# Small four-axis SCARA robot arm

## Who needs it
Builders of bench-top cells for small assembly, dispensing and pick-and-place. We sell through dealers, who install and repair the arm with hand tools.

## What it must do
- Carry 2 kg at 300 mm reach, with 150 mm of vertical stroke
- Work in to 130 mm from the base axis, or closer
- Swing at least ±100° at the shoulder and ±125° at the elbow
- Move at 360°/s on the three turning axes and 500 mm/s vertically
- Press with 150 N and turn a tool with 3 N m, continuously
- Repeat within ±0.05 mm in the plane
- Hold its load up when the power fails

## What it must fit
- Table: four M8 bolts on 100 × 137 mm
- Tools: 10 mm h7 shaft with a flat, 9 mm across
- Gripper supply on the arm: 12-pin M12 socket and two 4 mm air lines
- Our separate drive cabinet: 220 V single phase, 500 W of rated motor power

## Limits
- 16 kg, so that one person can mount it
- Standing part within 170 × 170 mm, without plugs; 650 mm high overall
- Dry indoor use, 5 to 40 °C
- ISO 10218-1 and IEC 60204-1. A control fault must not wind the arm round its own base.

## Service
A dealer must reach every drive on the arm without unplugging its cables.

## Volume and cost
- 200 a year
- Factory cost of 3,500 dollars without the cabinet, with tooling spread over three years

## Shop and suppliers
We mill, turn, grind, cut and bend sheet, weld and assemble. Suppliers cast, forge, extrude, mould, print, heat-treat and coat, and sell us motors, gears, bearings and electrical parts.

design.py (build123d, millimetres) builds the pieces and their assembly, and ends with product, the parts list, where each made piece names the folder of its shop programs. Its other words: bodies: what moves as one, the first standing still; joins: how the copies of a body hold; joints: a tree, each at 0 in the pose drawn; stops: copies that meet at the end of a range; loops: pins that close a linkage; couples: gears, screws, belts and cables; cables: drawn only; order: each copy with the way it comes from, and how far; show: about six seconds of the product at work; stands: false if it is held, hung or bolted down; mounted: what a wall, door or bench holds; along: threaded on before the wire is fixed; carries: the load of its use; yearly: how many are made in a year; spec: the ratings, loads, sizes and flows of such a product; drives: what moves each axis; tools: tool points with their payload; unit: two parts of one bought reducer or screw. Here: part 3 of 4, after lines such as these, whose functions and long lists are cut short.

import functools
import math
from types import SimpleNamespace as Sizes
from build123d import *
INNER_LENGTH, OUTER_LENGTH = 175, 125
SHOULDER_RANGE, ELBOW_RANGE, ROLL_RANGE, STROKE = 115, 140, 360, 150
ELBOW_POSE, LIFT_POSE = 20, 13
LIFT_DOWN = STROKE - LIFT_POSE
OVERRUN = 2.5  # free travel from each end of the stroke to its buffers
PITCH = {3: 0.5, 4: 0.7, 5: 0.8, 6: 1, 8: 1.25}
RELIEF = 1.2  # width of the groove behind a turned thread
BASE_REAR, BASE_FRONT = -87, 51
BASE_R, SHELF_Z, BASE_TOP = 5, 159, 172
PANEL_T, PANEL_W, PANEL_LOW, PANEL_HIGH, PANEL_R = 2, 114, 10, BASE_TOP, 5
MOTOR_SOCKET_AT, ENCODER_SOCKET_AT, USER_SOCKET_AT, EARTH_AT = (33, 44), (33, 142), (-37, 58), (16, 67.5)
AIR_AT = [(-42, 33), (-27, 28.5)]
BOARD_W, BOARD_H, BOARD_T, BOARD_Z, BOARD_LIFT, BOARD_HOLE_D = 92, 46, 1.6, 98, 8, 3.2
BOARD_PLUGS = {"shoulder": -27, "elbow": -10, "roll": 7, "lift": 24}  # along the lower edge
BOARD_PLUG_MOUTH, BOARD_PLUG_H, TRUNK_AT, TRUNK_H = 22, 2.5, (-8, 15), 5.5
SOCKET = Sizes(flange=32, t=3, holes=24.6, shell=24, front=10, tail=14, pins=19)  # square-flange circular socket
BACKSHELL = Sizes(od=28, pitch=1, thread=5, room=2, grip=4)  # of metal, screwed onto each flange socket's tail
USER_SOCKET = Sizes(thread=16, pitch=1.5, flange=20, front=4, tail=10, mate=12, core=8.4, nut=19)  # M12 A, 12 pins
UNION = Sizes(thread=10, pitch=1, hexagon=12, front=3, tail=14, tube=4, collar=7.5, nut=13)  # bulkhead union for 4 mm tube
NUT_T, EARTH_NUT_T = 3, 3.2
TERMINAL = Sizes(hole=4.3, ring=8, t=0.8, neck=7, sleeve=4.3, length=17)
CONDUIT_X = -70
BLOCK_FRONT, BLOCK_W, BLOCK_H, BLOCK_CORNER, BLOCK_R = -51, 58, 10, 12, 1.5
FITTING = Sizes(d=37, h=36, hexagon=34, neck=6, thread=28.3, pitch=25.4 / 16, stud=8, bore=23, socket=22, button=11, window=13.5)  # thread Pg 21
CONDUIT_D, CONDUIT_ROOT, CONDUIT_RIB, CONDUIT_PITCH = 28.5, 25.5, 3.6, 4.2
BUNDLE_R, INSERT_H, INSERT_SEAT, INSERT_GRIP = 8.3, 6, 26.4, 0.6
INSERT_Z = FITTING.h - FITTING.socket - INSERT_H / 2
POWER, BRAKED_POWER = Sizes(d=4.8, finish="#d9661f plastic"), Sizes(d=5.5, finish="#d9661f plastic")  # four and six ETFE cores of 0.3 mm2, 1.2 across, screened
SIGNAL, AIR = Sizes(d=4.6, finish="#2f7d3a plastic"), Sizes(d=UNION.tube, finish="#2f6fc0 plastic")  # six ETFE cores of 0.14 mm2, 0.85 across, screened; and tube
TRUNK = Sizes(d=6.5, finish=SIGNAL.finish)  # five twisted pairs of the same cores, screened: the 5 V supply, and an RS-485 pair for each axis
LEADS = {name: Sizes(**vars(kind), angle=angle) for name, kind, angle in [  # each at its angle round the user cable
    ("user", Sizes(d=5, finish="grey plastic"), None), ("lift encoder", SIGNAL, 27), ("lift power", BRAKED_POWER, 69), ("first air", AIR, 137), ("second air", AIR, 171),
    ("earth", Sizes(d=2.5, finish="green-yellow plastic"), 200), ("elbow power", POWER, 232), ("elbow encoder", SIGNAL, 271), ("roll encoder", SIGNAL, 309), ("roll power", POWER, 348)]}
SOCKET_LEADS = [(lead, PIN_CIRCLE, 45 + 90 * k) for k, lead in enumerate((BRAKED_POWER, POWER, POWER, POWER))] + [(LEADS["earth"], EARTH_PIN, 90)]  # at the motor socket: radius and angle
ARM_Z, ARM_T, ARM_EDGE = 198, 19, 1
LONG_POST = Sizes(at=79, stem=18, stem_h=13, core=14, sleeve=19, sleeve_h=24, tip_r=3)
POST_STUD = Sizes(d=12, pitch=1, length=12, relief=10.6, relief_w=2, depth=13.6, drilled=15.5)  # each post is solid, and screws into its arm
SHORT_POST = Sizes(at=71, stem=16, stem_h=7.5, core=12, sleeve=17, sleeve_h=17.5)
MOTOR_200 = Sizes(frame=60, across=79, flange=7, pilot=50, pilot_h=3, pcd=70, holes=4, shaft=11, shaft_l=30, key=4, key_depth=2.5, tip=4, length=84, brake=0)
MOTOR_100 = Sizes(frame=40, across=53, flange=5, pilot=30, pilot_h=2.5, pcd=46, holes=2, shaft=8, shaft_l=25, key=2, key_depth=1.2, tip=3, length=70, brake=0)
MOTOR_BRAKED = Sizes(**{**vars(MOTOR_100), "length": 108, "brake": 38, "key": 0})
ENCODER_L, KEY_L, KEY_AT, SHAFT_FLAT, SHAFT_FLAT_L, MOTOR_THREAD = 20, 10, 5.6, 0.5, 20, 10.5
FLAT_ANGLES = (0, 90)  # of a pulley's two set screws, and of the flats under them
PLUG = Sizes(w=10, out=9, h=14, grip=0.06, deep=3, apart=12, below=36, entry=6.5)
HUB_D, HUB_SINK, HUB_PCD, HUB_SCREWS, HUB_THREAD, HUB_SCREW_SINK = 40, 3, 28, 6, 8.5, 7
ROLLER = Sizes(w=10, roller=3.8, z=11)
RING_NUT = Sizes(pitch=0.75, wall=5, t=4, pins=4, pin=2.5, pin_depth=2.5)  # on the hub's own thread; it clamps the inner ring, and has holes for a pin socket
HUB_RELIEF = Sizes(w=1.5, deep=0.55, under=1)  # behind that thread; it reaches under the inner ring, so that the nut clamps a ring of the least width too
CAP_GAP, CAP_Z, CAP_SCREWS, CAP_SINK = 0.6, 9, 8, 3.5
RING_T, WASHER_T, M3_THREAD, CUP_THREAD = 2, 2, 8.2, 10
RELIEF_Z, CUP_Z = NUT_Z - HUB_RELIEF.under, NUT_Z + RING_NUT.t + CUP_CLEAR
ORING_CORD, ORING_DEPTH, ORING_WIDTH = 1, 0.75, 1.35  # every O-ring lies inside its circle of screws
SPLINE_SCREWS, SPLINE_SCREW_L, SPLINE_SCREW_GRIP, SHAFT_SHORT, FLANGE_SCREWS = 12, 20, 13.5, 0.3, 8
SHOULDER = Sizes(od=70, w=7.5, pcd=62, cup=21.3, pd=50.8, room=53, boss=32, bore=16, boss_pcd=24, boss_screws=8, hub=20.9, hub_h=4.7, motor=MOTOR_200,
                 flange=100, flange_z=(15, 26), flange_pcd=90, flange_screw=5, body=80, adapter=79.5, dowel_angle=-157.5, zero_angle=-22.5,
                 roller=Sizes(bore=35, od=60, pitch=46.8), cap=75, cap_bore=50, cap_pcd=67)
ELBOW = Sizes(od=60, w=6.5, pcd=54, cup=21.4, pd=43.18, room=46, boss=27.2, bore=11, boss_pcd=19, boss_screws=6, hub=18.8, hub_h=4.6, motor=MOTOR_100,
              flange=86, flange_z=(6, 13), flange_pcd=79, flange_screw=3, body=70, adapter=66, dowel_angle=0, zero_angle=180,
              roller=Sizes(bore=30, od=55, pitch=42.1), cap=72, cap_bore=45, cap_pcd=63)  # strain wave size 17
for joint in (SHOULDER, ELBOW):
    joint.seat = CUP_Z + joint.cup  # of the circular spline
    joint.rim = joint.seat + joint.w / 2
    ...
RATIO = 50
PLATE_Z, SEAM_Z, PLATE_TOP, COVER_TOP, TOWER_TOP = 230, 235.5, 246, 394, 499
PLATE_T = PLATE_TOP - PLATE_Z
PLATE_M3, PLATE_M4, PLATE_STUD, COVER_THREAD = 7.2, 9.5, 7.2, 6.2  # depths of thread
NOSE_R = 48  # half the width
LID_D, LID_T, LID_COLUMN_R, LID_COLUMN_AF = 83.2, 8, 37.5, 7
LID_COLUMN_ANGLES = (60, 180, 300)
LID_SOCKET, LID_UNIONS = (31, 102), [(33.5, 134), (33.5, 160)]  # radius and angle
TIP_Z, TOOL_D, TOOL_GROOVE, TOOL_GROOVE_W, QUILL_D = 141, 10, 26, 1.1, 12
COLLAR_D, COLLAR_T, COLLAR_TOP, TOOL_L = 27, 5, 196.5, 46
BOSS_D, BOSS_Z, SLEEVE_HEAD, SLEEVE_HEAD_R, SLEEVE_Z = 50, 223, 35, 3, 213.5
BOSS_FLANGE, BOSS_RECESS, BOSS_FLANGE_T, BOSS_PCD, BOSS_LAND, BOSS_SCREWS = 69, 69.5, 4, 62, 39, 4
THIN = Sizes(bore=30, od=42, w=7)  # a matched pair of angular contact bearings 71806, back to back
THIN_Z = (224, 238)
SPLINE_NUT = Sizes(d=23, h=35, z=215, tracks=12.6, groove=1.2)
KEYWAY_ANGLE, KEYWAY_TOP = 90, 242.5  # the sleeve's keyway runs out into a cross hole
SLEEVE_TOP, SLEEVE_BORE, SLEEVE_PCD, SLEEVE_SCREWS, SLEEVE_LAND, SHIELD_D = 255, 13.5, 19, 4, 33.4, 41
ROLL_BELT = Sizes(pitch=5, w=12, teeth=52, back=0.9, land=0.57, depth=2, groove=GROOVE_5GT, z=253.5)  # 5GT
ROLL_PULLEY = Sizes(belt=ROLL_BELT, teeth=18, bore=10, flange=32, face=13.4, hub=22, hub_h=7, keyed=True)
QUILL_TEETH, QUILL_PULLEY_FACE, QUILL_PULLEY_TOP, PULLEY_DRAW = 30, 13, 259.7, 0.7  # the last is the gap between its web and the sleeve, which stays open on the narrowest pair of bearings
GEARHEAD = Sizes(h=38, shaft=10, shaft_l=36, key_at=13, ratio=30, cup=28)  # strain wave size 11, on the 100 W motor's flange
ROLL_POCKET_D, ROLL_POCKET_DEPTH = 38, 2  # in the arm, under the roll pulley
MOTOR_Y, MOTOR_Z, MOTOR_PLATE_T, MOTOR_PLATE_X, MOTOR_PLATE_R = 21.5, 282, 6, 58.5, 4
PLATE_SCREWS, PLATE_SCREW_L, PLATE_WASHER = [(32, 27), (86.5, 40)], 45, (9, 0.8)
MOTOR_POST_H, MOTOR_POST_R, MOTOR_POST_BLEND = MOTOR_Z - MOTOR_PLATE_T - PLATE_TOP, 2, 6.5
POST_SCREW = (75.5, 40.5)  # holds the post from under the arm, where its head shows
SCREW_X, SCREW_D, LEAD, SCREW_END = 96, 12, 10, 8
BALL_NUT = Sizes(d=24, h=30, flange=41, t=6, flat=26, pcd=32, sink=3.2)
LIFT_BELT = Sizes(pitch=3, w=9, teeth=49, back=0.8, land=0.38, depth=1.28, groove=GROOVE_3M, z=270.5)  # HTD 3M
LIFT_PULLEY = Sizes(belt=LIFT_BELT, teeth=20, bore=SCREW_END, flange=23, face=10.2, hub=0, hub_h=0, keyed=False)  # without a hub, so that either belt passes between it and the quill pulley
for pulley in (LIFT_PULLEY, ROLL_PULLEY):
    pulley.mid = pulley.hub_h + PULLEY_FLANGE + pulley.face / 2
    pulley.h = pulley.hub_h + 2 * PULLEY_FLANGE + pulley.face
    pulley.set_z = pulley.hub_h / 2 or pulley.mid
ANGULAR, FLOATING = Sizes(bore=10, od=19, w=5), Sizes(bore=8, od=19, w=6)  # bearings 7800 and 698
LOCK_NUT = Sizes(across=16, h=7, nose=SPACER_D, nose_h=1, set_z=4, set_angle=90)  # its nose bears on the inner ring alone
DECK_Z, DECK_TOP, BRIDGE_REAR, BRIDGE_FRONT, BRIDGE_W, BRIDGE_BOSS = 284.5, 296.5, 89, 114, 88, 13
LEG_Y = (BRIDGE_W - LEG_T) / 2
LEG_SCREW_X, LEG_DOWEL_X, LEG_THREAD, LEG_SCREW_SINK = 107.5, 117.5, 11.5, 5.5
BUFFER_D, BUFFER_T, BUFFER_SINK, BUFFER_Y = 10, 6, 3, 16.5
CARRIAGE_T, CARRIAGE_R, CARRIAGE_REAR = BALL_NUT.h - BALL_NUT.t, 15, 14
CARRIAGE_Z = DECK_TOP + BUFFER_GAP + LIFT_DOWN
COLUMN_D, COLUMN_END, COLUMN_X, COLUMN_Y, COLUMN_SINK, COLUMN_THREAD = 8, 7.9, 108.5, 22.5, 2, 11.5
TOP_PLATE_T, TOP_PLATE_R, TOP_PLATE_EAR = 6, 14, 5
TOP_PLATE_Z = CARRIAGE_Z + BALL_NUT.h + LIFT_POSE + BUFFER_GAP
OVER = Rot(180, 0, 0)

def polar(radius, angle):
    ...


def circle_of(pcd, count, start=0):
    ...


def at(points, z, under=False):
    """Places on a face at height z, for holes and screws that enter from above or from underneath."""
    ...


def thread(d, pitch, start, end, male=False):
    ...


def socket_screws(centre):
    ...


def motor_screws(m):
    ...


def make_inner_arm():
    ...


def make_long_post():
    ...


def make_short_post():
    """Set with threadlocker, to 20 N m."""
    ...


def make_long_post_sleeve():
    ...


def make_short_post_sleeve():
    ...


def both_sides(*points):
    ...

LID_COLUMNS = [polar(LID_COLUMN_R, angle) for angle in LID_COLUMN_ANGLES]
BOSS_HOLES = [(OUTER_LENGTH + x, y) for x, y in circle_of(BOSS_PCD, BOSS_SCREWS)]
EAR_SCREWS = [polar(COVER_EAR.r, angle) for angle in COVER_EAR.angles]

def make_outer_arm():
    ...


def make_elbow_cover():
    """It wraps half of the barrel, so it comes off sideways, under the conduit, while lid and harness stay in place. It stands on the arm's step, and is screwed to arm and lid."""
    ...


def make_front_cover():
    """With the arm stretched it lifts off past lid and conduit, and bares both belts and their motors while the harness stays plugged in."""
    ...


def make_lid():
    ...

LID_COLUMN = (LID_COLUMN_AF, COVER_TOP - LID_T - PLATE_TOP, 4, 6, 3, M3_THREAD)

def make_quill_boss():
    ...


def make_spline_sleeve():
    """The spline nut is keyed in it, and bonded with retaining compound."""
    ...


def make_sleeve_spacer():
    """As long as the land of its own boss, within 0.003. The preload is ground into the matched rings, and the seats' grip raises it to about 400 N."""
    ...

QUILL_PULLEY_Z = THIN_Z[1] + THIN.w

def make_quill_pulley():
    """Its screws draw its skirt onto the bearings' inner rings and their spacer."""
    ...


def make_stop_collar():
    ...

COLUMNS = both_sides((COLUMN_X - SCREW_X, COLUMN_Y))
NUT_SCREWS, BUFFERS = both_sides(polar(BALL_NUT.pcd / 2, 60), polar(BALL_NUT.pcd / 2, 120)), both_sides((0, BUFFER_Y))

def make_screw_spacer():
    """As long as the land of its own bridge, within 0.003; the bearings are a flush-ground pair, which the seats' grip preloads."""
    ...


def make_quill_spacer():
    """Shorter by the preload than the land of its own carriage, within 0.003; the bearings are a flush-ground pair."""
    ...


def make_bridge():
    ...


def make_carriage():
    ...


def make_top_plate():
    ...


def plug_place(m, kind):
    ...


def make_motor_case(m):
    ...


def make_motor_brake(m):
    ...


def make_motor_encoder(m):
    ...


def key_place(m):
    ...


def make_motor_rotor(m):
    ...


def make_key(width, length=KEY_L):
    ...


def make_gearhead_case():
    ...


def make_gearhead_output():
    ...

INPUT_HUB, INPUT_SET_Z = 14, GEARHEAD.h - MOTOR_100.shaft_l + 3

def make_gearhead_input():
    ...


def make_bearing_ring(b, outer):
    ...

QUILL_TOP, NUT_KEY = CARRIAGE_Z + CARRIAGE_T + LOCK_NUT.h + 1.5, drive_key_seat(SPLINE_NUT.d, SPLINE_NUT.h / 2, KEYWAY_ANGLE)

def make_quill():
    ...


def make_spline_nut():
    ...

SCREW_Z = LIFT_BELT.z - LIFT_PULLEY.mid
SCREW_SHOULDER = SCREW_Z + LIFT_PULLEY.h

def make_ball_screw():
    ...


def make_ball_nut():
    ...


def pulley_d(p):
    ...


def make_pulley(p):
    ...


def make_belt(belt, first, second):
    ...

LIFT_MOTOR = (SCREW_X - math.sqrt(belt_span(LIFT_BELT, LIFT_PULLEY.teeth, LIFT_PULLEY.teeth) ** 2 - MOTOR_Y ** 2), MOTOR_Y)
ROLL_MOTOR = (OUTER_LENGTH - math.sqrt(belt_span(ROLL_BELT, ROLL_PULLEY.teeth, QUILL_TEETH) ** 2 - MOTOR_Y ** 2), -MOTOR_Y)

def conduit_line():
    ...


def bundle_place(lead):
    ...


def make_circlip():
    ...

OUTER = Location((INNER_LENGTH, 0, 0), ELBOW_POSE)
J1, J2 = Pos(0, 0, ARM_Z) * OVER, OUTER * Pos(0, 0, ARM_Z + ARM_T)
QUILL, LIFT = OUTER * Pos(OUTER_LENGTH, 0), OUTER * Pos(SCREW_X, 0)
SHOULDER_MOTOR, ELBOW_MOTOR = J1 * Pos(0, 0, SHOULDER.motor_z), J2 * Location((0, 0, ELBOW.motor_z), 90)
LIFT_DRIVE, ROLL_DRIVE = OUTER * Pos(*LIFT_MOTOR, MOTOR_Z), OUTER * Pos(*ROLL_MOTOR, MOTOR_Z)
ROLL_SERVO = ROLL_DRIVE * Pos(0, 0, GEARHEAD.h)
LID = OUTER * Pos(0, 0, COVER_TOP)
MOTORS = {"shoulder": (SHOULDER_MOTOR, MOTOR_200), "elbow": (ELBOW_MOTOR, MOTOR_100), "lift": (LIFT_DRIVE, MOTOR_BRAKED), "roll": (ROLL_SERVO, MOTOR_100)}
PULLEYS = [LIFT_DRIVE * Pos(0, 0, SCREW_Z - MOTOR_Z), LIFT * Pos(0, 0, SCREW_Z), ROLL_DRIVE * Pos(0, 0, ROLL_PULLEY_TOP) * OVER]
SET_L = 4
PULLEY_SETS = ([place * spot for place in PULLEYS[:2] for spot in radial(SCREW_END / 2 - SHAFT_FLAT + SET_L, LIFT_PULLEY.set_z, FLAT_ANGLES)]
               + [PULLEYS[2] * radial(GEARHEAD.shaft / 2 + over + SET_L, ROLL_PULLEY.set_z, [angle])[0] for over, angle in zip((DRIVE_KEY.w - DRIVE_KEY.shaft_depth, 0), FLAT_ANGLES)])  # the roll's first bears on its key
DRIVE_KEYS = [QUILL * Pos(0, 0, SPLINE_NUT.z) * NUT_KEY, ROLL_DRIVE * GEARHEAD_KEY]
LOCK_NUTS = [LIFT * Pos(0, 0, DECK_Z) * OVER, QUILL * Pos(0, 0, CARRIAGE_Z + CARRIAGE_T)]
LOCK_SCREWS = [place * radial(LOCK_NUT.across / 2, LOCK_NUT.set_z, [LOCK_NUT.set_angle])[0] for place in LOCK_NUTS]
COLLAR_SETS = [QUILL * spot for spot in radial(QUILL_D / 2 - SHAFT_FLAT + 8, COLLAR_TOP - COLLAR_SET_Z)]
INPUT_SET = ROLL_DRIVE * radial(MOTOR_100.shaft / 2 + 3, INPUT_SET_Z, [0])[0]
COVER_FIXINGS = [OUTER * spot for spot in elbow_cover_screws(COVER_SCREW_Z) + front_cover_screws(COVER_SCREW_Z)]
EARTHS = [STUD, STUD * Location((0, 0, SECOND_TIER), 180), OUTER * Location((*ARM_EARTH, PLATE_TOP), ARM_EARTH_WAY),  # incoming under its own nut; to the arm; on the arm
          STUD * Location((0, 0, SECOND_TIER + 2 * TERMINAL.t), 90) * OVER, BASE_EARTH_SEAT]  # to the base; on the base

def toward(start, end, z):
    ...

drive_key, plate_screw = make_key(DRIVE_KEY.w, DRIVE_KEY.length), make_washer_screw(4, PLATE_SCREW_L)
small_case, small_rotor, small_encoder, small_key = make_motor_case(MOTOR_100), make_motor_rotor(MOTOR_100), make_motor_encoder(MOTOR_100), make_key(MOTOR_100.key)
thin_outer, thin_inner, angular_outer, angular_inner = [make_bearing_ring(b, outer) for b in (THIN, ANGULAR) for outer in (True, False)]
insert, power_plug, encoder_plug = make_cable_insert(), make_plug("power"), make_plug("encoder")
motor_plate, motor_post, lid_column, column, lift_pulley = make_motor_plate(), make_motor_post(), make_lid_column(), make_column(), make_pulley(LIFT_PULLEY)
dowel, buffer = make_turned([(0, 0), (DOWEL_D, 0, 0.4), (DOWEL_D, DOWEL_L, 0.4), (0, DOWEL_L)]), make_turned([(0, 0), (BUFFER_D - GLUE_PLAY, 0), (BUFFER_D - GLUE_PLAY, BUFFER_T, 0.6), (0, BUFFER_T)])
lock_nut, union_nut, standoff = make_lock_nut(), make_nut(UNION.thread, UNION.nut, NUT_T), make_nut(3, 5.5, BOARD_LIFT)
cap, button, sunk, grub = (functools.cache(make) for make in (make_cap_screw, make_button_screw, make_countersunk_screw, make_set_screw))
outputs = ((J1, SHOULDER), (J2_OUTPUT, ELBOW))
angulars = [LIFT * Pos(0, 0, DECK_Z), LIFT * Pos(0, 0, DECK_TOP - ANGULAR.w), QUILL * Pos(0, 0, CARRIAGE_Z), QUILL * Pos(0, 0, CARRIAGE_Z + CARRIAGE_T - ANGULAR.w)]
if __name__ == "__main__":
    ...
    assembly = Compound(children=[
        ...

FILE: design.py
        J2 * Pos(0, 0, ELBOW.seat - WASHER_T) * OVER * cap(3, 10),  # Elbow shaft screw-1
        SHOULDER_MOTOR * make_motor_case(MOTOR_200),  # Large servo case-1
        SHOULDER_MOTOR * make_motor_rotor(MOTOR_200),  # Large servo rotor-1
        SHOULDER_MOTOR * make_motor_encoder(MOTOR_200),  # Large servo encoder-1
        SHOULDER_MOTOR * key_place(MOTOR_200) * make_key(MOTOR_200.key),  # Large key-1
        *[SHOULDER_MOTOR * p * cap(4, 16) for p in at(motor_screws(MOTOR_200), MOTOR_200.flange)],  # Large servo screw
        *[place * small_case for place in (ELBOW_MOTOR, ROLL_SERVO)],  # Small servo case
        *[place * small_rotor for place in (ELBOW_MOTOR, ROLL_SERVO)],  # Small servo rotor

        *[place * small_encoder for place in (ELBOW_MOTOR, ROLL_SERVO)],  # Small servo encoder
        *[place * key_place(MOTOR_100) * small_key for place in (ELBOW_MOTOR, ROLL_SERVO)],  # Small key
        *[place * p * cap(4, 14) for place in (ELBOW_MOTOR, ROLL_SERVO) for p in at(motor_screws(MOTOR_100), MOTOR_100.flange)],  # Small servo screw
        *[place * plug_place(m, "power") * power_plug for place, m in MOTORS.values()],  # Servo plug
        *[place * plug_place(m, "encoder") * encoder_plug for place, m in MOTORS.values()],  # Encoder plug

        Pos(0, 0, ARM_Z) * make_inner_arm(),  # Inner arm-1
        *[place * p * cap(5, 16) for place, _ in outputs for p in at(circle_of(HUB_PCD, HUB_SCREWS), HUB_SCREW_SINK - ARM_T, under=True)],  # Arm screw
        Pos(LONG_POST.at, 0, ARM_Z) * make_long_post(),  # Long post-1
        Pos(LONG_POST.at, 0, ARM_Z - LONG_POST.stem_h - LONG_POST.sleeve_h) * make_long_post_sleeve(),  # Long post sleeve-1

        OUTER * Pos(0, 0, PLATE_Z) * make_outer_arm(),  # Outer arm-1
        OUTER * Pos(SHORT_POST.at, 0, PLATE_Z) * make_short_post(),  # Short post-1
        OUTER * Pos(SHORT_POST.at, 0, PLATE_Z - SHORT_POST.stem_h - SHORT_POST.sleeve_h) * make_short_post_sleeve(),  # Short post sleeve-1
        OUTER * Pos(0, 0, SEAM_Z) * make_elbow_cover(),  # Elbow cover-1
        OUTER * Pos(0, 0, SEAM_Z) * make_front_cover(),  # Front cover-1
        *[p * button(3, 8) for p in COVER_FIXINGS],  # Cover screw
        *[OUTER * Rot(0, 0, angle) * Location((LID_COLUMN_R, 0, PLATE_TOP), 90) * lid_column for angle in LID_COLUMN_ANGLES],  # Lid column
        LID * Pos(0, 0, -LID_T) * make_lid(),  # Lid-1
        *[LID * p * sunk(3, 12) for p in at(LID_COLUMNS, -0.04)],  # Lid screw
        *[LID * p * button(3, 8) for p in at(EAR_SCREWS, 0)],  # Cover screw

        QUILL * Pos(0, 0, BOSS_Z) * make_quill_boss(),  # Quill boss-1
        *[OUTER * p * cap(3, 10) for p in at(BOSS_HOLES, PLATE_TOP)],  # Boss screw
        *[QUILL * Pos(0, 0, z) * thin_outer for z in THIN_Z],  # Sleeve bearing outer ring
        *[QUILL * Pos(0, 0, z) * thin_inner for z in THIN_Z],  # Sleeve bearing inner ring
        QUILL * Pos(0, 0, THIN_Z[0] + THIN.w) * make_sleeve_spacer(),  # Sleeve spacer-1
        QUILL * Location((0, 0, SLEEVE_Z), KEYWAY_ANGLE) * make_spline_sleeve(),  # Spline sleeve-1
        QUILL * Pos(0, 0, SPLINE_NUT.z) * make_spline_nut(),  # Spline nut-1
        *[p * drive_key for p in DRIVE_KEYS],  # Drive key
        QUILL * Pos(0, 0, QUILL_PULLEY_Z) * make_quill_pulley(),  # Quill pulley-1
        *[QUILL * p * cap(3, 8) for p in at(circle_of(SLEEVE_PCD, SLEEVE_SCREWS), QUILL_PULLEY_TOP)],  # Pulley screw
        QUILL * Pos(0, 0, TIP_Z) * make_quill(),  # Quill-1
        QUILL * Pos(0, 0, COLLAR_TOP - COLLAR_T) * make_stop_collar(),  # Stop collar-1
        *[p * grub(3, 8) for p in COLLAR_SETS],  # Collar set screw
        *[OUTER * p * motor_post for p in (Pos(0, 0, PLATE_TOP), Pos(0, 0, PLATE_TOP + MOTOR_POST_H) * OVER)],  # Motor post
        *[OUTER * p * cap(4, 25) for p in at(both_sides(POST_SCREW), PLATE_Z, under=True)],  # Post screw
        *[p * Pos(-MOTOR_PLATE_X, -MOTOR_Y) * motor_plate for p in (LIFT_DRIVE * Pos(0, 0, -MOTOR_PLATE_T), ROLL_DRIVE * OVER)],  # Motor plate
        *[OUTER * p * plate_screw for p in at(both_sides(*PLATE_SCREWS), MOTOR_Z)],  # Plate screw
        *[LIFT_DRIVE * p * cap(4, 10) for p in at(motor_screws(MOTOR_100), MOTOR_100.flange)],  # Drive screw
        *[ROLL_DRIVE * p * cap(4, 10) for p in at(circle_of(MOTOR_100.pcd, 2, 135), MOTOR_100.flange)],  # Drive screw
        ROLL_DRIVE * make_gearhead_case(),  # Gearhead case-1
        ROLL_DRIVE * make_gearhead_output(),  # Gearhead output-1
        ROLL_DRIVE * make_gearhead_input(),  # Gearhead input-1
        INPUT_SET * grub(3, 3),  # Input set screw-1
        PULLEYS[2] * make_pulley(ROLL_PULLEY),  # Roll pulley-1
        toward(ROLL_MOTOR, (OUTER_LENGTH, 0), ROLL_BELT.z) * make_belt(ROLL_BELT, ROLL_PULLEY.teeth, QUILL_TEETH),  # Roll belt-1

        LIFT_DRIVE * make_motor_case(MOTOR_BRAKED),  # Lift servo case-1
        LIFT_DRIVE * make_motor_rotor(MOTOR_BRAKED),  # Lift servo rotor-1
        LIFT_DRIVE * make_motor_brake(MOTOR_BRAKED),  # Lift servo brake-1
        LIFT_DRIVE * make_motor_encoder(MOTOR_BRAKED),  # Lift servo encoder-1
        *[p * lift_pulley for p in PULLEYS[:2]],  # Lift pulley
        *[p * grub(4, SET_L) for p in PULLEY_SETS],  # Pulley set screw
        toward(LIFT_MOTOR, (SCREW_X, 0), LIFT_BELT.z) * make_belt(LIFT_BELT, LIFT_PULLEY.teeth, LIFT_PULLEY.teeth),  # Lift belt-1
        LIFT * Pos(0, 0, PLATE_TOP) * make_bridge(),  # Bridge-1
        *[OUTER * p * cap(5, 20) for p in at(both_sides((LEG_SCREW_X, LEG_Y)), PLATE_Z + LEG_SCREW_SINK, under=True)],  # Bridge screw
        *[LIFT * p * buffer for p in at(BUFFERS, DECK_TOP - BUFFER_SINK) + at(BUFFERS, TOP_PLATE_Z + BUFFER_SINK, under=True)],  # Buffer
        *[p * angular_outer for p in angulars],  # Angular bearing outer ring
        *[p * angular_inner for p in angulars],  # Angular bearing inner ring
        LIFT * Pos(0, 0, DECK_Z + ANGULAR.w) * make_screw_spacer(),  # Screw spacer-1
        QUILL * Pos(0, 0, CARRIAGE_Z + ANGULAR.w) * make_quill_spacer(),  # Quill spacer-1
        *[p * lock_nut for p in LOCK_NUTS],  # Lock nut
        *[p * grub(3, 3) for p in LOCK_SCREWS],  # Lock screw
        LIFT * Pos(0, 0, SCREW_Z) * make_ball_screw(),  # Ball screw-1
        LIFT * Pos(0, 0, CARRIAGE_Z) * make_ball_nut(),  # Ball nut-1
        LIFT * Pos(0, 0, CARRIAGE_Z) * make_carriage(),  # Carriage-1
        *[LIFT * p * cap(3, 10) for p in at(NUT_SCREWS, CARRIAGE_Z + BALL_NUT.h - BALL_NUT.sink)],  # Nut screw
        *[LIFT * p * column for p in at(COLUMNS, DECK_TOP - COLUMN_SINK)],  # Column
        *[LIFT * p * cap(4, 20) for p in at(COLUMNS, DECK_Z, under=True)],  # Column screw
        LIFT * Pos(0, 0, TOP_PLATE_Z) * make_top_plate(),  # Top plate-1
        *[LIFT * p * button(4, 12) for p in at(COLUMNS, TOP_PLATE_Z + TOP_PLATE_T)],  # Top plate screw
        LIFT * Pos(0, 0, TOP_PLATE_Z) * make_bearing_ring(FLOATING, True),  # Top bearing outer ring-1
        LIFT * Pos(0, 0, TOP_PLATE_Z) * make_bearing_ring(FLOATING, False),  # Top bearing inner ring-1
        LIFT * Pos(0, 0, TOP_PLATE_Z + FLOATING.w) * make_circlip(),  # Circlip-1
    ])


# ---- The product
def copies(name, last, first=1):
    return [f"{name}-{k}" for k in range(first, last + 1)]


def point(place, x=0, y=0, z=0):
    return [round(v, 3) for v in (place * Pos(x, y, z)).position]


def way(place, x=0, y=0, z=1):
    return [round(v, 5) for v in (place * Pos(x, y, z)).position - place.position]


def put(names, side=None, travel=40, **more):
    return {"put": [names] if isinstance(names, str) else names, **({"from": side, "travel": travel} if side else {}), **more}


def group(name, *steps):
    return {"group": name, "steps": list(steps)}


ABOVE, BELOW, BEHIND, INSIDE = [0, 0, 1], [0, 0, -1], [-1, 0, 0], [1, 0, 0]


def one_by_one(name, places, first=1, travel=10):
    return [put(f"{name}-{first + k}", way(place), travel) for k, place in enumerate(places)]


def joint_parts(name, n):
    """The copies of an arm joint that turn with the inner arm, and those that turn with the motor."""
    cup_screws = copies("Cup screw", SHOULDER.boss_screws) if n == 1 else copies("Cup screw", SHOULDER.boss_screws + ELBOW.boss_screws, SHOULDER.boss_screws + 1)
    size = "Large" if n == 1 else "Small"
    return ([f"{name} {part}-1" for part in ("hub", "ring nut", "flexspline", "washer ring")] + [f"{name} bearing inner ring-1", f"Dowel-{n + 2}"] + cup_screws,
            [f"{name} {part}-1" for part in ("wave generator", "spacer", "end washer", "shaft screw")] + [f"{size} servo rotor-1", f"{size} key-1"])


def joint_steps(name, n, arm_side, motor_side):
    return [put(f"{name} housing-1"), put(bearing(name, 1), arm_side), put(f"{name} hub-1", arm_side),
            group(f"{name} cap", put(f"{name} cap ring-1"), put(f"Shaft seal-{n}", arm_side), put(f"{name} cap O-ring-1", motor_side)), put(f"@{name} cap", arm_side),
            put(copies("Cap screw", CAP_SCREWS * n, CAP_SCREWS * (n - 1) + 1), arm_side),
            put(f"{name} ring nut-1", motor_side), put(f"{name} flexspline-1", motor_side), put(f"{name} washer ring-1", motor_side), put(joint_parts(name, n)[0][6:], motor_side),
            put(f"{name} spline O-ring-1", motor_side), put(f"{name} circular spline-1", motor_side), put(f"Dowel-{n + 2}", arm_side)]


def wave_steps(name, key, place, *between):
    return [*[put(f"{name} {part}-1", way(place, z=-1)) for part in ("motor O-ring", "spacer")], put(key, way(place, y=1, z=0), 10), *between,
            *[put(f"{name} {part}-1", way(place, z=-1)) for part in ("wave generator", "end washer", "shaft screw")]]


def servo(name, n=1):
    return [f"{name} servo {part}-{n}" for part in ("case", "rotor", "encoder")]


def plug_step(name):
    """The lift's and the roll's plugs come in from the side, under the lid."""
    n, place, side = list(MOTORS).index(name) + 1, MOTORS[name][0], {"lift": 1, "roll": -1}.get(name)
    plugs, out = [f"Servo plug-{n}", f"Encoder plug-{n}"], PLUG.deep + 1
    return put(plugs, path=[way(place, x=-out, z=0), way(place, y=side * NOSE_R, z=0)]) if side else put(plugs, way(place, x=-1, z=0), 6)


def bearing(name, n):
    return [f"{name} bearing outer ring-{n}", f"{name} bearing inner ring-{n}"]


def made(name, material, finish, **more):
    return {name: {"folder": name.lower().replace(" ", "_"), "material": material, "finish": finish, **more}}


def bought(name, material, finish, grams, **more):
    return {"bought": name, "material": material, "finish": finish, "grams": grams, **more}


def screws(finish, **names):
    return {name.replace("_", " "): {"bought": size, "finish": finish} for name, size in names.items()}


def stop_post(name):
    return made(name, "alloy steel 42CrMo4", BLACK, threads=[thread(POST_STUD.d, POST_STUD.pitch, (0, 0, POST_STUD.relief_w), (0, 0, POST_STUD.length), male=True)])


def pillar_threads(across, height, size, stud, top, depth):
    return [thread(size, PITCH[size], (0, 0, -RELIEF), (0, 0, -stud), male=True)]


def servo_pieces(name, title, m, grams):
    tip = [thread(m.tip, PITCH[m.tip], (0, 0, -m.shaft_l), (0, 0, KEY_L - m.shaft_l))] if m.key else []
    return {f"{name} servo case": bought(title, "aluminium", "#2a2c30 paint", grams[0]), f"{name} servo rotor": bought(title, "steel", "bright steel", grams[1], threads=tip),
            f"{name} servo encoder": bought(title, "PBT", "#8e1f1b plastic", grams[2])}


def joint_pieces(name, j, title, grams):
    on_hub = thread(j.roller.bore, RING_NUT.pitch, (0, 0, CUP_Z), (0, 0, RELIEF_Z + HUB_RELIEF.w), male=True)
    in_nut = thread(j.roller.bore, RING_NUT.pitch, (0, 0, 0), (0, 0, RING_NUT.t))
    return {**{f"{name} {place} O-ring": {"bought": f"ORING {bore}x{ORING_CORD}"} for place, bore in (("cap", j.roller.od), ("spline", j.spline_ring), ("motor", j.motor.pilot))},
            **made(f"{name} housing", STEEL, BLACK), **made(f"{name} cap ring", STEEL, BLACK), **made(f"{name} hub", STEEL, "bright steel", threads=[on_hub]),
            **made(f"{name} ring nut", STEEL, "bright steel", threads=[in_nut]), **made(f"{name} washer ring", STEEL, "bright steel"),
            **made(f"{name} adapter", ALUMINIUM, "aluminium"), **made(f"{name} spacer", FREE_CUTTING, "bright steel"), **made(f"{name} end washer", FREE_CUTTING, "bright steel"),
            f"{name} circular spline": bought(title, "cast iron", "grey steel", grams[0]), f"{name} flexspline": bought(title, "alloy steel", "bright steel", grams[1]),
            f"{name} wave generator": bought(title, "bearing steel", "bright steel", grams[2])}


def bearing_pieces(name, title, outer, inner):
    return {f"{name} bearing outer ring": bought(title, "bearing steel", "ground steel", outer), f"{name} bearing inner ring": bought(title, "bearing steel", "ground steel", inner)}


def pulley_threads(p):
    return [thread(4, PITCH[4], (*polar(p.bore / 2, a), p.set_z), (*polar((p.hub or pulley_d(p)) / 2, a), p.set_z)) for a in FLAT_ANGLES]


def hinge(name, on, moves, place, z, **more):
    return {"name": name, "type": "hinge", "on": on, "moves": moves, "at": point(place, z=z), "axis": ABOVE, **more}


# ---- Harness
BEND, MARKS, KNEE = 3.1, 16, 24  # bend radius in diameters; points along the conduit; half the length over which it yields to the shoulder
BOARD_X = BASE_REAR + BOARD_LIFT + BOARD_T
SOCKET_X, USER_X, UNION_X = (BASE_REAR - PANEL_T + depth for depth in (SOCKET.tail / 2, USER_SOCKET.tail - 3, UNION.tail - 2))
POWER_DROP, USER_DROP, AIR_DROP, TRUNK_DROP, GATHER_Z = (-50, -44), -54, -50, -45, (124, 144)  # where the leads turn in the base; they run straight to the bundle, and aren't laid round each other
LOOP_RISE, LOOP_Z, FLOOR_Z, FLOOR_TURN, EARTH_LANE = -46, 60, {"encoder": 24.2, "power": 28.9}, (16, 37), -16  # their loops let the rear panel be drawn out while it is wired
ROLL_GATHER_Z = 102  # the roll's encoder lead turns sooner, and passes inside the trunk's loop
EARTH_IN_X, BASE_EARTH_LOOP = -60, (-48, 104, 133)  # from the motor socket to the stud; from the stud to the base, behind the board: its y, and the z of two turns
SPREAD_Z, OVER_PLUG_Z, OVER_ELBOW_Z = 376, 367, 363  # where they turn under the covers


def mark(body, p, t):
    return [body, [round(v, 2) for v in p], [round(v, 4) for v in t.normalized()]]


def rounded(body, d, corners):
    """The points of a lead that runs from corner to corner, with an arc at each."""
    points = [((OUTER if body == "outer arm" else Location()) * Pos(*c)).position for c in corners]
    ways = [(b - a).normalized() for a, b in zip(points, points[1:])]
    marks = [(points[0], ways[0])]
    for corner, a, b in zip(points[1:], ways, ways[1:]):
        half = math.radians(a.get_angle(b)) / 2
        leg, rise = BEND * d * math.tan(half), BEND * d * (1 / math.cos(half) - 1)
        marks += [(corner - a * leg, a), (corner + (b - a).normalized() * rise, a + b), (corner + b * leg, b)]
    return [mark(body, p, t) for p, t in marks + [(points[-1], ways[-1])]]


@functools.cache
def conduit_frame(share):
    """Body, centre, direction and outward normal at a share of the conduit's length."""
    p, t = conduit_line().position_at(share), conduit_line().tangent_at(share)
    return "frame" if p.X < 0 else "outer arm" if share == 1 else "inner arm", p, t, t.cross(Vector(0, 1, 0))


def along_conduit(u=0.0, v=0.0):
    over_shoulder = min((k / 200 for k in range(201)), key=lambda share: abs(conduit_frame(share)[1].X))
    knee = KNEE / conduit_line().length
    shares = sorted([k / MARKS for k in range(MARKS + 1) if abs(k / MARKS - over_shoulder) > 1.5 * knee] + [over_shoulder - knee, over_shoulder + knee])
    return [mark(body, p + n * u + Vector(0, v, 0), t) for body, p, t, n in map(conduit_frame, shares)]


def corrugation():
    quarters, radius, marks = 4 * round(conduit_line().length / CONDUIT_PITCH), (CONDUIT_D - CONDUIT_RIB) / 2, []
    for k in range(quarters + 1):
        (body, p, t, n), (c, s) = conduit_frame(k / quarters), polar(1, 90 * k)
        marks.append(mark(body, p + (n * c + Vector(0, s, 0)) * radius, (Vector(0, c, 0) - n * s) * (2 * math.pi * radius) + t * CONDUIT_PITCH))
    return marks


def cable(kind, through):
    return {"d": kind.d, "finish": kind.finish, "through": through}


def arm_lead(name, in_base, in_arm, turn_z=SPREAD_Z):
    lead = LEADS[name]
    u, v = bundle_place(lead)
    x, y, _ = Vector(u, v).rotate(Axis.Z, ELBOW_POSE)
    return cable(lead, rounded("frame", lead.d, [*in_base, (CONDUIT_X - x, y, GATHER_Z[1]), (CONDUIT_X - x, y, BASE_TOP + BLOCK_H)]) + along_conduit(x, y)[:-1]
                 + rounded("outer arm", lead.d, [(u, v, COVER_TOP + INSERT_Z + INSERT_H / 2), (u, v, turn_z), *in_arm]))


def from_panel(x, y, z, drop):
    return [(x, y, z), (drop, y, z), (drop, y, GATHER_Z[0])]


def from_board(name, turn_z=GATHER_Z[0]):
    x, y = BOARD_X + BOARD_PLUG_H, BOARD_PLUGS[name]
    return [(x, y, BOARD_Z - BOARD_PLUG_MOUTH), (x, y, LOOP_Z), (LOOP_RISE, y, LOOP_Z), (LOOP_RISE, y, turn_z)]


def floor_loop(kind, side):
    """A loop that lies under the shoulder's motor, and rises to one of its plugs."""
    end = to_plug("shoulder", kind, FLOOR_Z[kind], Location())
    return [(FLOOR_TURN[0], y, FLOOR_Z[kind]) for y in (side * FLOOR_TURN[1], end[0][1])] + end


def to_plug(name, kind, turn_z, frame=OUTER):
    place, m = MOTORS[name]
    x, y, z = (frame.inverse() * place * plug_place(m, kind) * Pos(-PLUG.out / 2, 0, 0)).position
    return [(x, y, turn_z), (x, y, z)]


def to_lid(name, base_end, spot, tail):
    turn_z = COVER_TOP - tail - BEND * LEADS[name].d
    return arm_lead(name, base_end, [(*polar(*spot), turn_z), (*polar(*spot), COVER_TOP - tail + 2)], turn_z)


def motor_pins(k):
    y, z = polar(*SOCKET_LEADS[k][1:])
    return SOCKET_X, MOTOR_SOCKET_AT[0] + y, MOTOR_SOCKET_AT[1] + z


def barrel(place, frame, out=0):
    return tuple((frame.inverse() * place * Pos(TERMINAL.length - 3 + out, 0, TERMINAL.sleeve / 2)).position)


ARM_EARTH_TURN, TRUNK_END = barrel(EARTHS[2], OUTER, 11), (TRUNK_AT[0], BOARD_Z + TRUNK_AT[1])
EARTH_IN, EARTH_OUT, EARTH_IN_TURN = barrel(EARTHS[0], Location()), barrel(EARTHS[1], Location()), barrel(EARTHS[0], Location(), 11)
TO_BASE, ON_BASE = barrel(EARTHS[3], Location()), barrel(EARTHS[4], Location())
HARNESS = [
    arm_lead("elbow power", from_panel(*motor_pins(1), POWER_DROP[0]), to_plug("elbow", "power", OVER_ELBOW_Z)),
    arm_lead("lift power", from_panel(*motor_pins(0), POWER_DROP[0]), to_plug("lift", "power", OVER_PLUG_Z)),
    arm_lead("roll power", from_panel(*motor_pins(3), POWER_DROP[1]), to_plug("roll", "power", OVER_PLUG_Z)),
    arm_lead("elbow encoder", from_board("elbow"), to_plug("elbow", "encoder", OVER_ELBOW_Z)),
    arm_lead("lift encoder", from_board("lift"), to_plug("lift", "encoder", OVER_PLUG_Z)),
    arm_lead("roll encoder", from_board("roll", ROLL_GATHER_Z), to_plug("roll", "encoder", OVER_PLUG_Z)),
    arm_lead("earth", [EARTH_OUT, (EARTH_OUT[0], EARTH_LANE, EARTH_AT[1]), (USER_DROP, EARTH_LANE, EARTH_AT[1]), (USER_DROP, EARTH_LANE, GATHER_Z[0])],
             [(*ARM_EARTH_TURN[:2], OVER_PLUG_Z), ARM_EARTH_TURN, barrel(EARTHS[2], OUTER)]),
    to_lid("user", from_panel(USER_X, *USER_SOCKET_AT, USER_DROP), LID_SOCKET, USER_SOCKET.tail),
    *[to_lid(name, from_panel(UNION_X, *low, AIR_DROP), high, UNION.tail) for name, low, high in zip(("first air", "second air"), AIR_AT, LID_UNIONS)],
    cable(POWER, rounded("frame", POWER.d, [motor_pins(2), (POWER_DROP[0] - 10, *motor_pins(2)[1:]), (POWER_DROP[1], motor_pins(2)[1], FLOOR_Z["power"]), *floor_loop("power", 1)])),
    cable(SIGNAL, rounded("frame", SIGNAL.d, [*from_board("shoulder")[:2], (LOOP_RISE + 2, EARTH_LANE - 2, LOOP_Z), (LOOP_RISE + 2, EARTH_LANE - 2, FLOOR_Z["encoder"]), *floor_loop("encoder", -1)])),
    cable(LEADS["earth"], rounded("frame", LEADS["earth"].d, [EARTH_IN, EARTH_IN_TURN, (EARTH_IN_X, *EARTH_IN_TURN[1:]), (EARTH_IN_X, *motor_pins(4)[1:]), motor_pins(4)])),
    cable(LEADS["earth"], rounded("frame", LEADS["earth"].d, [TO_BASE, (*TO_BASE[:2], BASE_EARTH_LOOP[1]), *[(ON_BASE[0], BASE_EARTH_LOOP[0], z) for z in BASE_EARTH_LOOP[1:]], (*ON_BASE[:2], BASE_EARTH_LOOP[2]), ON_BASE])),
    cable(TRUNK, rounded("frame", TRUNK.d, [(SOCKET_X, *ENCODER_SOCKET_AT), (TRUNK_DROP, *ENCODER_SOCKET_AT), (TRUNK_DROP, *TRUNK_END), (BOARD_X + TRUNK_H, *TRUNK_END)])),
    {"d": CONDUIT_ROOT, "finish": "#1c1d20 plastic", "through": along_conduit()},
    {"d": CONDUIT_RIB, "finish": "#303338 plastic", "through": corrugation()},
]

ALUMINIUM, STEEL, FREE_CUTTING = "aluminium 6061-T6", "steel C45", "free-cutting steel 11SMnPb30"
BLACK, IVORY, TAN = "blackened steel", "#eff0e6 paint", "#9a8c55 plastic"
SERVO_200 = "AC servo motor 200 W, 220 V, 0.64 N m, 3000 rpm, 60 mm frame, shaft seal, 17 bit absolute encoder"
SERVO_100 = "AC servo motor 100 W, 220 V, 0.32 N m, 3000 rpm, 40 mm frame, shaft seal, 17 bit absolute encoder"
SERVO_BRAKED = SERVO_100 + ", spring-applied brake 24 V"
GEARHEAD_NAME = "strain wave reducer, gearhead 11, 30 to 1, 2.2 N m, 4.5 N m repeated peak, keyed shaft 10"
SCREW_NAME, SPLINE_NAME = "ball screw and nut 12 x 10, thread 191 long, ends machined", "ball spline 12, shaft and preloaded nut, ends machined"
SHOULDER_OUTPUT, SHOULDER_ROTOR = joint_parts("Shoulder", 1)
ELBOW_OUTPUT, ELBOW_ROTOR = joint_parts("Elbow", 2)

product = {
    "name": "Four-axis SCARA robot, 300 mm reach",
    "yearly": 200,
    "pieces": {
        **made("Foot", ALUMINIUM, "aluminium"), **made("Base", "aluminium A356", IVORY), **made("Rear panel", "steel DC01", IVORY), **made("Conduit block", ALUMINIUM, "#25272a paint"),
        **made("Junction board", "FR4", "green"), **made("Inner arm", ALUMINIUM, "#f1f2f2 paint", threads=[thread(POST_STUD.d, POST_STUD.pitch, (LONG_POST.at, 0, 0), (LONG_POST.at, 0, POST_STUD.depth))]),
        **joint_pieces("Shoulder", SHOULDER, "strain wave reducer, cup component set 20, 50 to 1, 25 N m, keyed bore 11", (130, 56, 84)),
        **joint_pieces("Elbow", ELBOW, "strain wave reducer, cup component set 17, 50 to 1, 16 N m, keyed bore 8", (75, 30, 45)),
        **stop_post("Long post"), **stop_post("Short post"), **made("Long post sleeve", "TPU", TAN), **made("Short post sleeve", "TPU", TAN),
        **made("Outer arm", ALUMINIUM, "aluminium", threads=[thread(4, PITCH[4], (*p, PLATE_T), (*p, PLATE_T - PLATE_STUD)) for p in LID_COLUMNS]
               + [thread(POST_STUD.d, POST_STUD.pitch, (SHORT_POST.at, 0, 0), (SHORT_POST.at, 0, PLATE_T - ROLL_POCKET_DEPTH))]),
        **made("Elbow cover", "ABS V0", "#eff0e6 plastic"), **made("Front cover", "ABS V0", "#eff0e6 plastic"), **made("Lid", ALUMINIUM, IVORY),

        **made("Lid column", FREE_CUTTING, "zinc steel", threads=pillar_threads(*LID_COLUMN)), **made("Motor post", ALUMINIUM, "aluminium"),
        **made("Motor plate", ALUMINIUM, "aluminium"), **made("Quill boss", STEEL, BLACK), **made("Spline sleeve", STEEL, BLACK), **made("Quill pulley", ALUMINIUM, "aluminium"),
        **made("Stop collar", FREE_CUTTING, BLACK), **made("Bridge", ALUMINIUM, "aluminium"), **made("Carriage", ALUMINIUM, "aluminium"), **made("Column", FREE_CUTTING, "zinc steel"),
        **made("Top plate", ALUMINIUM, "aluminium"), **made("Sleeve spacer", STEEL, "ground steel"), **made("Screw spacer", STEEL, "ground steel"), **made("Quill spacer", STEEL, "ground steel"),
        **servo_pieces("Large", SERVO_200, MOTOR_200, (620, 220, 60)), **servo_pieces("Small", SERVO_100, MOTOR_100, (330, 90, 40)), **servo_pieces("Lift", SERVO_BRAKED, MOTOR_BRAKED, (330, 105, 40)),
        "Lift servo brake": bought(SERVO_BRAKED, "steel", "grey steel", 210),
        "Gearhead case": bought(GEARHEAD_NAME, "aluminium", "aluminium", 150, threads=[thread(4, PITCH[4], (*p, GEARHEAD.h), (*p, GEARHEAD.h - MOTOR_THREAD)) for p in motor_screws(MOTOR_100)]),
        "Gearhead output": bought(GEARHEAD_NAME, "alloy steel", "bright steel", 60), "Gearhead input": bought(GEARHEAD_NAME, "bearing steel", "bright steel", 28,
            threads=[thread(3, PITCH[3], (MOTOR_100.shaft / 2, 0, INPUT_SET_Z), (INPUT_HUB / 2, 0, INPUT_SET_Z))]),
        **bearing_pieces("Shoulder", "crossed roller bearing 35 x 60 x 10, split outer ring, 9.12 kN", 75, 55),
        **bearing_pieces("Elbow", "crossed roller bearing 30 x 55 x 10, split outer ring, 8.36 kN", 70.7, 49.3),
        **bearing_pieces("Sleeve", "sealed angular contact ball bearing 71806, 30 x 42 x 7, 25 degrees, matched back to back, light preload", 13, 12),
        **bearing_pieces("Angular", "angular contact ball bearing 7800, 10 x 19 x 5, 25 degrees, flush ground, matched back to back", 3, 2.5),
        **bearing_pieces("Top", "sealed ball bearing 698, 8 x 19 x 6", 4.5, 3),
        "Shaft seal": bought("rotary shaft seal 40 x 52 x 7, type A, nbr", "rubber", "black rubber", 11),
        "Large key": bought("parallel key DIN6885 A 4 x 4 x 10, steel C45", STEEL, "bright steel", 1.15), "Small key": bought("parallel key DIN6885 A 2 x 2 x 10, steel C45", STEEL, "bright steel", 0.3),
        "Drive key": bought("parallel key DIN6885 A 3 x 3 x 16, steel C45", STEEL, "bright steel", 1.1),
        "Quill": bought(SPLINE_NAME, "bearing steel", "ground steel", 260, threads=[thread(ANGULAR.bore, 1, (0, 0, CARRIAGE_Z + CARRIAGE_T - TIP_Z - 2), (0, 0, QUILL_TOP - TIP_Z), male=True)]),
        "Spline nut": bought(SPLINE_NAME, "bearing steel", "ground steel", 70),
        "Ball screw": bought(SCREW_NAME, "bearing steel", "bright steel", 180, threads=[thread(ANGULAR.bore, 1, (0, 0, SCREW_SHOULDER - SCREW_Z), (0, 0, DECK_Z + 2 - SCREW_Z), male=True)]),
        "Ball nut": bought(SCREW_NAME, "bearing steel", "grey steel", 95),
        "Lift pulley": bought("timing pulley HTD 3M, 20 teeth, 9 mm belt, bore 8, no hub", "aluminium 6061", "aluminium", 7, threads=pulley_threads(LIFT_PULLEY)),
        "Roll pulley": bought("timing pulley 5GT, 18 teeth, 12 mm belt, keyed bore 10", "aluminium 6061", "aluminium", 27, threads=pulley_threads(ROLL_PULLEY)),
        "Lift belt": bought("timing belt round-tooth 3 mm, 9 wide, endless, 147 long, 49 teeth", "rubber", "black rubber", 2.8, flexible=True),
        "Roll belt": bought("timing belt round-tooth 5 mm, 12 wide, endless, 260 long, 52 teeth, 5GT", "rubber", "black rubber", 10.5, flexible=True),
        "Cable insert": bought("multi-hole gland insert, 27 mm, ten holes, slit", "rubber", "black rubber", 1.4), "Cable bush": bought("insulating bush 23 x 25 x 17, with collar", "PA6", "black plastic", 1.4),
        "Conduit fitting": bought("swivelling quick fitting for 28.5 mm conduit, Pg 21", "PA6", "#25272a plastic", 24, threads=[thread(FITTING.thread, FITTING.pitch, (0, 0, 0), (0, 0, -FITTING.stud), male=True)]),
        "Servo plug": bought("angled servo power plug, keyed, 250 V 5 A, with screen contact", "PBT", "black plastic", 4), "Encoder plug": bought("angled servo encoder plug, other keying, 30 V 1 A, with screen contact", "PBT", "grey plastic", 4),
        **{name: bought(title, "aluminium", "nickel", 10, threads=[thread(SOCKET.shell, BACKSHELL.pitch, (0, 0, 0), (0, 0, -BACKSHELL.thread))])
           for name, title in (("Backshell", "metal EMC backshell with five-way cable and screen clamp, M24 x 1"), ("Encoder backshell", "metal EMC backshell with cable and screen clamp for 6.5 mm, M24 x 1"))},
        **{name: bought(title, "aluminium", "nickel", 32, threads=[thread(3, PITCH[3], (*p, 0), (*p, SOCKET.t)) for p in socket_screws((0, 0))]
                        + [thread(SOCKET.shell, BACKSHELL.pitch, (0, 0, -SOCKET.tail), (0, 0, -SOCKET.tail / 2), male=True)])
           for name, title in (("Motor socket", "flange socket, 19 pins, 250 V 7.5 A, shielded"), ("Encoder socket", "flange socket, 19 pins, 60 V 2 A, shielded, other keying"))},
        "User socket": bought("panel socket M12 A, 12 pins, 30 V, 1.5 A, short body", "brass", "nickel", 16, threads=[thread(USER_SOCKET.thread, USER_SOCKET.pitch, (0, 0, 0), (0, 0, -USER_SOCKET.tail), male=True)]),
        "Socket nut": bought("hex lock nut M16x1.5, 19 across flats", "brass", "nickel", 2.8, threads=[thread(USER_SOCKET.thread, USER_SOCKET.pitch, (0, 0, 0), (0, 0, NUT_T))]),
        "Air union": bought("push-in bulkhead union, 4 mm tube, M10 x 1, 10 bar", "brass", "nickel", 9, threads=[thread(UNION.thread, UNION.pitch, (0, 0, 0), (0, 0, -UNION.tail), male=True)]),
        "Union nut": bought("hex lock nut M10x1, 13 across flats", "brass", "nickel", 1.7, threads=[thread(UNION.thread, UNION.pitch, (0, 0, 0), (0, 0, NUT_T))]),
        "Earth terminal": bought("crimp ring terminal M4, 0.5-1.5 mm2", "copper", "tin", 0.6),
        "Standoff": bought("brass board pillar, tapped M3 through, 8 long", "brass", "brass", 1.3, threads=[thread(3, PITCH[3], (0, 0, 0), (0, 0, BOARD_LIFT))]),
        "Circlip": bought("shaft circlip DIN 471 8 x 0.8, groove 7.6 x 0.9", "spring steel", "black steel", 0.2, flexible=True),
        "Table bolt": bought("cap screw M8, class 12.9, its length to suit the table", "alloy steel", BLACK, 14),
        "Buffer": bought("buffer 10 x 6, polyurethane 90 Shore A", "TPU", TAN, 0.6), "Dowel": {"bought": "ISO2338 4x10"}, "Earth nut": {"bought": "ISO4032 M4"},
        "Lock nut": bought("bearing lock nut M10x1 with 13 mm nose and lock screw, 16 across flats", STEEL, BLACK, 7, threads=[
            thread(ANGULAR.bore, 1, (0, 0, 0), (0, 0, LOCK_NUT.h)), thread(3, PITCH[3], *[(*polar(d / 2, LOCK_NUT.set_angle), LOCK_NUT.set_z) for d in (ANGULAR.bore, LOCK_NUT.across)])]),
        "Plate screw": bought("cap screw M4 x 45 with captive washer, class 10.9", "alloy steel", BLACK, 5.8, threads=[thread(4, PITCH[4], (0, 0, PLATE_WASHER[1] - PLATE_SCREW_L), (0, 0, -PLATE_SCREW_L / 2), male=True)]),
        **screws(BLACK, Foot_screw="ISO10642 M6x20", Block_screw="ISO4762 M4x14", Socket_screw="ISO4762 M3x5", Shoulder_flange_screw="ISO4762 M5x20",
                 Elbow_flange_screw="ISO4762 M3x12", Cap_screw="ISO4762 M3x12", Cup_screw="ISO4762 M5x14", Spline_screw="ISO4762 M3x20", Shoulder_shaft_screw="ISO4762 M4x10",
                 Elbow_shaft_screw="ISO4762 M3x10", Large_servo_screw="ISO4762 M4x16", Small_servo_screw="ISO4762 M4x14",
                 Boss_screw="ISO4762 M3x10", Pulley_screw="ISO4762 M3x8", Collar_set_screw="ISO4026 M3x8", Input_set_screw="ISO4026 M3x3", Lock_screw="ISO4026 M3x3", Post_screw="ISO4762 M4x25",
                 Drive_screw="ISO4762 M4x10", Pulley_set_screw="ISO4026 M4x4", Bridge_screw="ISO4762 M5x20", Nut_screw="ISO4762 M3x10", Column_screw="ISO4762 M4x20", Top_plate_screw="ISO7380 M4x12"),
        **screws("zinc steel", Arm_screw="ISO4762 M5x16", Panel_screw="ISO7380 M4x10", Earth_stud="ISO7380 M4x12", Earth_screw="ISO7380 M4x8", Board_screw="ISO7380 M3x5", Cover_screw="ISO7380 M3x8", Lid_screw="ISO10642 M3x12"),
    },
    "bodies": {
        "frame": ["Base-1"],
        "shoulder rotor": SHOULDER_ROTOR,
        "inner arm": ["Inner arm-1", "Long post-1", "Long post sleeve-1", *copies("Arm screw", 2 * HUB_SCREWS), *SHOULDER_OUTPUT, *ELBOW_OUTPUT],
        "elbow rotor": ELBOW_ROTOR,
        "outer arm": ["Outer arm-1", "Elbow housing-1", "Elbow bearing outer ring-1", "Elbow cap ring-1", "Shaft seal-2", "Elbow circular spline-1", "Elbow adapter-1",
                      "Elbow cap O-ring-1", *copies("Elbow spline O-ring", 2), "Elbow motor O-ring-1",
                      *copies("Elbow flange screw", FLANGE_SCREWS), *copies("Cap screw", 2 * CAP_SCREWS, CAP_SCREWS + 1), *copies("Spline screw", 2 * SPLINE_SCREWS, SPLINE_SCREWS + 1),
                      *copies("Small servo case", 2), *copies("Small servo encoder", 2), *copies("Small servo screw", 4), *copies("Servo plug", 4, 2), *copies("Encoder plug", 4, 2),
                      "Lift servo case-1", "Lift servo brake-1", "Lift servo encoder-1", "Gearhead case-1", "Lift belt-1", "Roll belt-1",
                      *copies("Motor post", 2), *copies("Post screw", 2), *copies("Motor plate", 2), *copies("Plate screw", 4), *copies("Drive screw", 4), "Short post-1", "Short post sleeve-1",
                      "Quill boss-1", *copies("Boss screw", BOSS_SCREWS), *copies("Sleeve bearing outer ring", 2), "Bridge-1", *copies("Bridge screw", 2), *copies("Dowel", 6, 5), "Dowel-8", *copies("Buffer", 4),
                      *copies("Angular bearing outer ring", 2), *copies("Column", 2), *copies("Column screw", 2), "Top plate-1", *copies("Top plate screw", 2), "Top bearing outer ring-1",
                      "Elbow cover-1", "Front cover-1", *copies("Cover screw", 8), *copies("Lid column", 3), "Lid-1", *copies("Lid screw", 3), "Conduit fitting-2", "Cable insert-2", "User socket-2", *copies("Air union", 4, 3),
                      "Earth terminal-3", "Earth screw-1"],
        "lift rotor": ["Lift servo rotor-1", "Lift pulley-1", *copies("Pulley set screw", 2)],
        "ball screw": ["Ball screw-1", "Lift pulley-2", *copies("Pulley set screw", 4, 3), *copies("Angular bearing inner ring", 2), "Screw spacer-1", "Lock nut-1", "Lock screw-1", "Top bearing inner ring-1", "Circlip-1"],
        "carriage": ["Carriage-1", "Ball nut-1", *copies("Nut screw", 4), *copies("Angular bearing outer ring", 4, 3)],
        "roll rotor": ["Small servo rotor-2", "Small key-2", "Gearhead input-1", "Input set screw-1"],
        "gearhead shaft": ["Gearhead output-1", "Drive key-2", "Roll pulley-1", *copies("Pulley set screw", 6, 5)],
        "sleeve": ["Spline sleeve-1", "Spline nut-1", "Drive key-1", *copies("Sleeve bearing inner ring", 2), "Sleeve spacer-1", "Quill pulley-1", *copies("Pulley screw", SLEEVE_SCREWS)],
        "quill": ["Quill-1", "Stop collar-1", *copies("Collar set screw", 2), *copies("Angular bearing inner ring", 4, 3), "Quill spacer-1", "Lock nut-2", "Lock screw-2"],
    },
    # Dowels and the paired ball bearings are a light press, and are shut in or shouldered; the screw's top bearing floats. Both stop posts, the ring nuts, all set screws and the screws in the drives are set with threadlocker.
    "joins": [*[[f"Dowel-{k + 1}", seat, "press"] for k, seat in enumerate(("Base-1", "Base-1", "Shoulder hub-1", "Elbow hub-1", "Outer arm-1", "Outer arm-1", "Base-1", "Outer arm-1"))],
              ["Shaft seal-1", "Shoulder cap ring-1", "press"], ["Shaft seal-2", "Elbow cap ring-1", "press"], ["Spline nut-1", "Spline sleeve-1", "glue"],
              ["Long post sleeve-1", "Long post-1", "glue"], ["Short post sleeve-1", "Short post-1", "snap"],
              *[[f"Sleeve bearing outer ring-{n}", "Quill boss-1", "press"] for n in (1, 2)],
              *[[f"Angular bearing outer ring-{n}", "Bridge-1" if n < 3 else "Carriage-1", "press"] for n in (1, 2, 3, 4)],
              *[[f"Buffer-{n}", "Bridge-1" if n < 3 else "Top plate-1", "glue"] for n in (1, 2, 3, 4)], *[[f"Cable insert-{n}", f"Conduit fitting-{n}", "press"] for n in (1, 2)],
              *[[f"{kind} plug-{k + 1}", socket, "press"] for k, socket in enumerate(("Large servo case-1", "Small servo case-1", "Lift servo brake-1", "Small servo case-2")) for kind in ("Servo", "Encoder")]],
    "joints": [
        hinge("shoulder", "frame", "inner arm", Location(), ARM_Z - ROLLER.z - ROLLER.w / 2, range=[-SHOULDER_RANGE, SHOULDER_RANGE]),
        hinge("elbow", "inner arm", "outer arm", J2, ROLLER.z + ROLLER.w / 2, range=[-ELBOW_RANGE - ELBOW_POSE, ELBOW_RANGE - ELBOW_POSE]),
        hinge("roll", "outer arm", "sleeve", QUILL, THIN_Z[1], range=[-ROLL_RANGE, ROLL_RANGE]),
        {"name": "lift", "type": "slide", "on": "sleeve", "moves": "quill", "at": point(QUILL, z=THIN_Z[1]), "axis": ABOVE, "range": [-LIFT_DOWN, LIFT_POSE]},
        hinge("carriage swivel", "quill", "carriage", QUILL, CARRIAGE_Z + CARRIAGE_T / 2),
        hinge("shoulder rotor", "frame", "shoulder rotor", SHOULDER_MOTOR, 0), hinge("elbow rotor", "outer arm", "elbow rotor", ELBOW_MOTOR, 0),
        hinge("ball screw", "outer arm", "ball screw", LIFT, DECK_TOP - ANGULAR.w), hinge("lift rotor", "outer arm", "lift rotor", LIFT_DRIVE, 0),
        hinge("gearhead shaft", "outer arm", "gearhead shaft", ROLL_DRIVE, 0), hinge("roll rotor", "outer arm", "roll rotor", ROLL_SERVO, 0),
    ],
    "loops": [{"between": ["ball screw", "carriage"], "type": "slot", "at": point(LIFT, z=CARRIAGE_Z + CARRIAGE_T / 2), "along": ABOVE, "axis": way(OUTER, x=1, z=0)}],
    # The posts stop the shoulder at about 120 degrees and the elbow at about 141, just beyond the controller's ranges. The roll has no stop.
    # Keep-out in the controller: beyond 85 degrees of shoulder the elbow folds at most 110 degrees to the same side, so that nose and quill stay off the conduit, the base's rear corners and the cabinet's plugs.
    # The lift meets buffers beyond each end of its stroke; the collar backs up the upper pair. The 4 mm zero pin, laid between collar and sleeve, gives the top of the stroke.
    "stops": [{"joint": "lift", "at": LIFT_POSE + OVERRUN, "between": ["Ball nut-1", "Buffer-3"]}, {"joint": "lift", "at": -LIFT_DOWN - OVERRUN, "between": ["Carriage-1", "Buffer-1"]}],
    "couples": [
        {"follows": "shoulder rotor", "drive": "shoulder", "ratio": -RATIO, "between": ["Shoulder wave generator-1", "Shoulder flexspline-1"], "unit": True},
        {"follows": "elbow rotor", "drive": "elbow", "ratio": RATIO, "between": ["Elbow wave generator-1", "Elbow flexspline-1"], "unit": True},
        {"follows": "ball screw", "drive": "lift", "ratio": -360 / LEAD, "between": ["Ball screw-1", "Ball nut-1"], "unit": True},
        {"follows": "lift rotor", "drive": "ball screw", "between": ["Lift pulley-1", "Lift pulley-2"], "belt": "Lift belt-1"},
        {"follows": "gearhead shaft", "drive": "roll", "between": ["Roll pulley-1", "Quill pulley-1"], "belt": "Roll belt-1"},
        {"follows": "roll rotor", "drive": "gearhead shaft", "ratio": -GEARHEAD.ratio, "between": ["Gearhead input-1", "Gearhead output-1"], "unit": True},
    ],
    "drives": [
        {"joint": "shoulder", "by": ["Large servo case-1", "Large servo rotor-1"], "rated": 24, "peak": 56, "speed": 360, "brake": False},
        {"joint": "elbow", "by": ["Small servo case-1", "Small servo rotor-1"], "rated": 12, "peak": 34, "speed": 360, "brake": False},
        {"joint": "lift", "by": ["Lift servo case-1", "Lift servo rotor-1"], "rated": 150, "peak": 450, "speed": 500, "brake": True},
        {"joint": "roll", "by": ["Small servo case-2", "Small servo rotor-2"], "rated": 3, "peak": 7, "speed": 360, "brake": False},
    ],
    "tools": [{"on": "Quill-1", "at": point(QUILL, z=TIP_Z), "payload_kg": 2}],
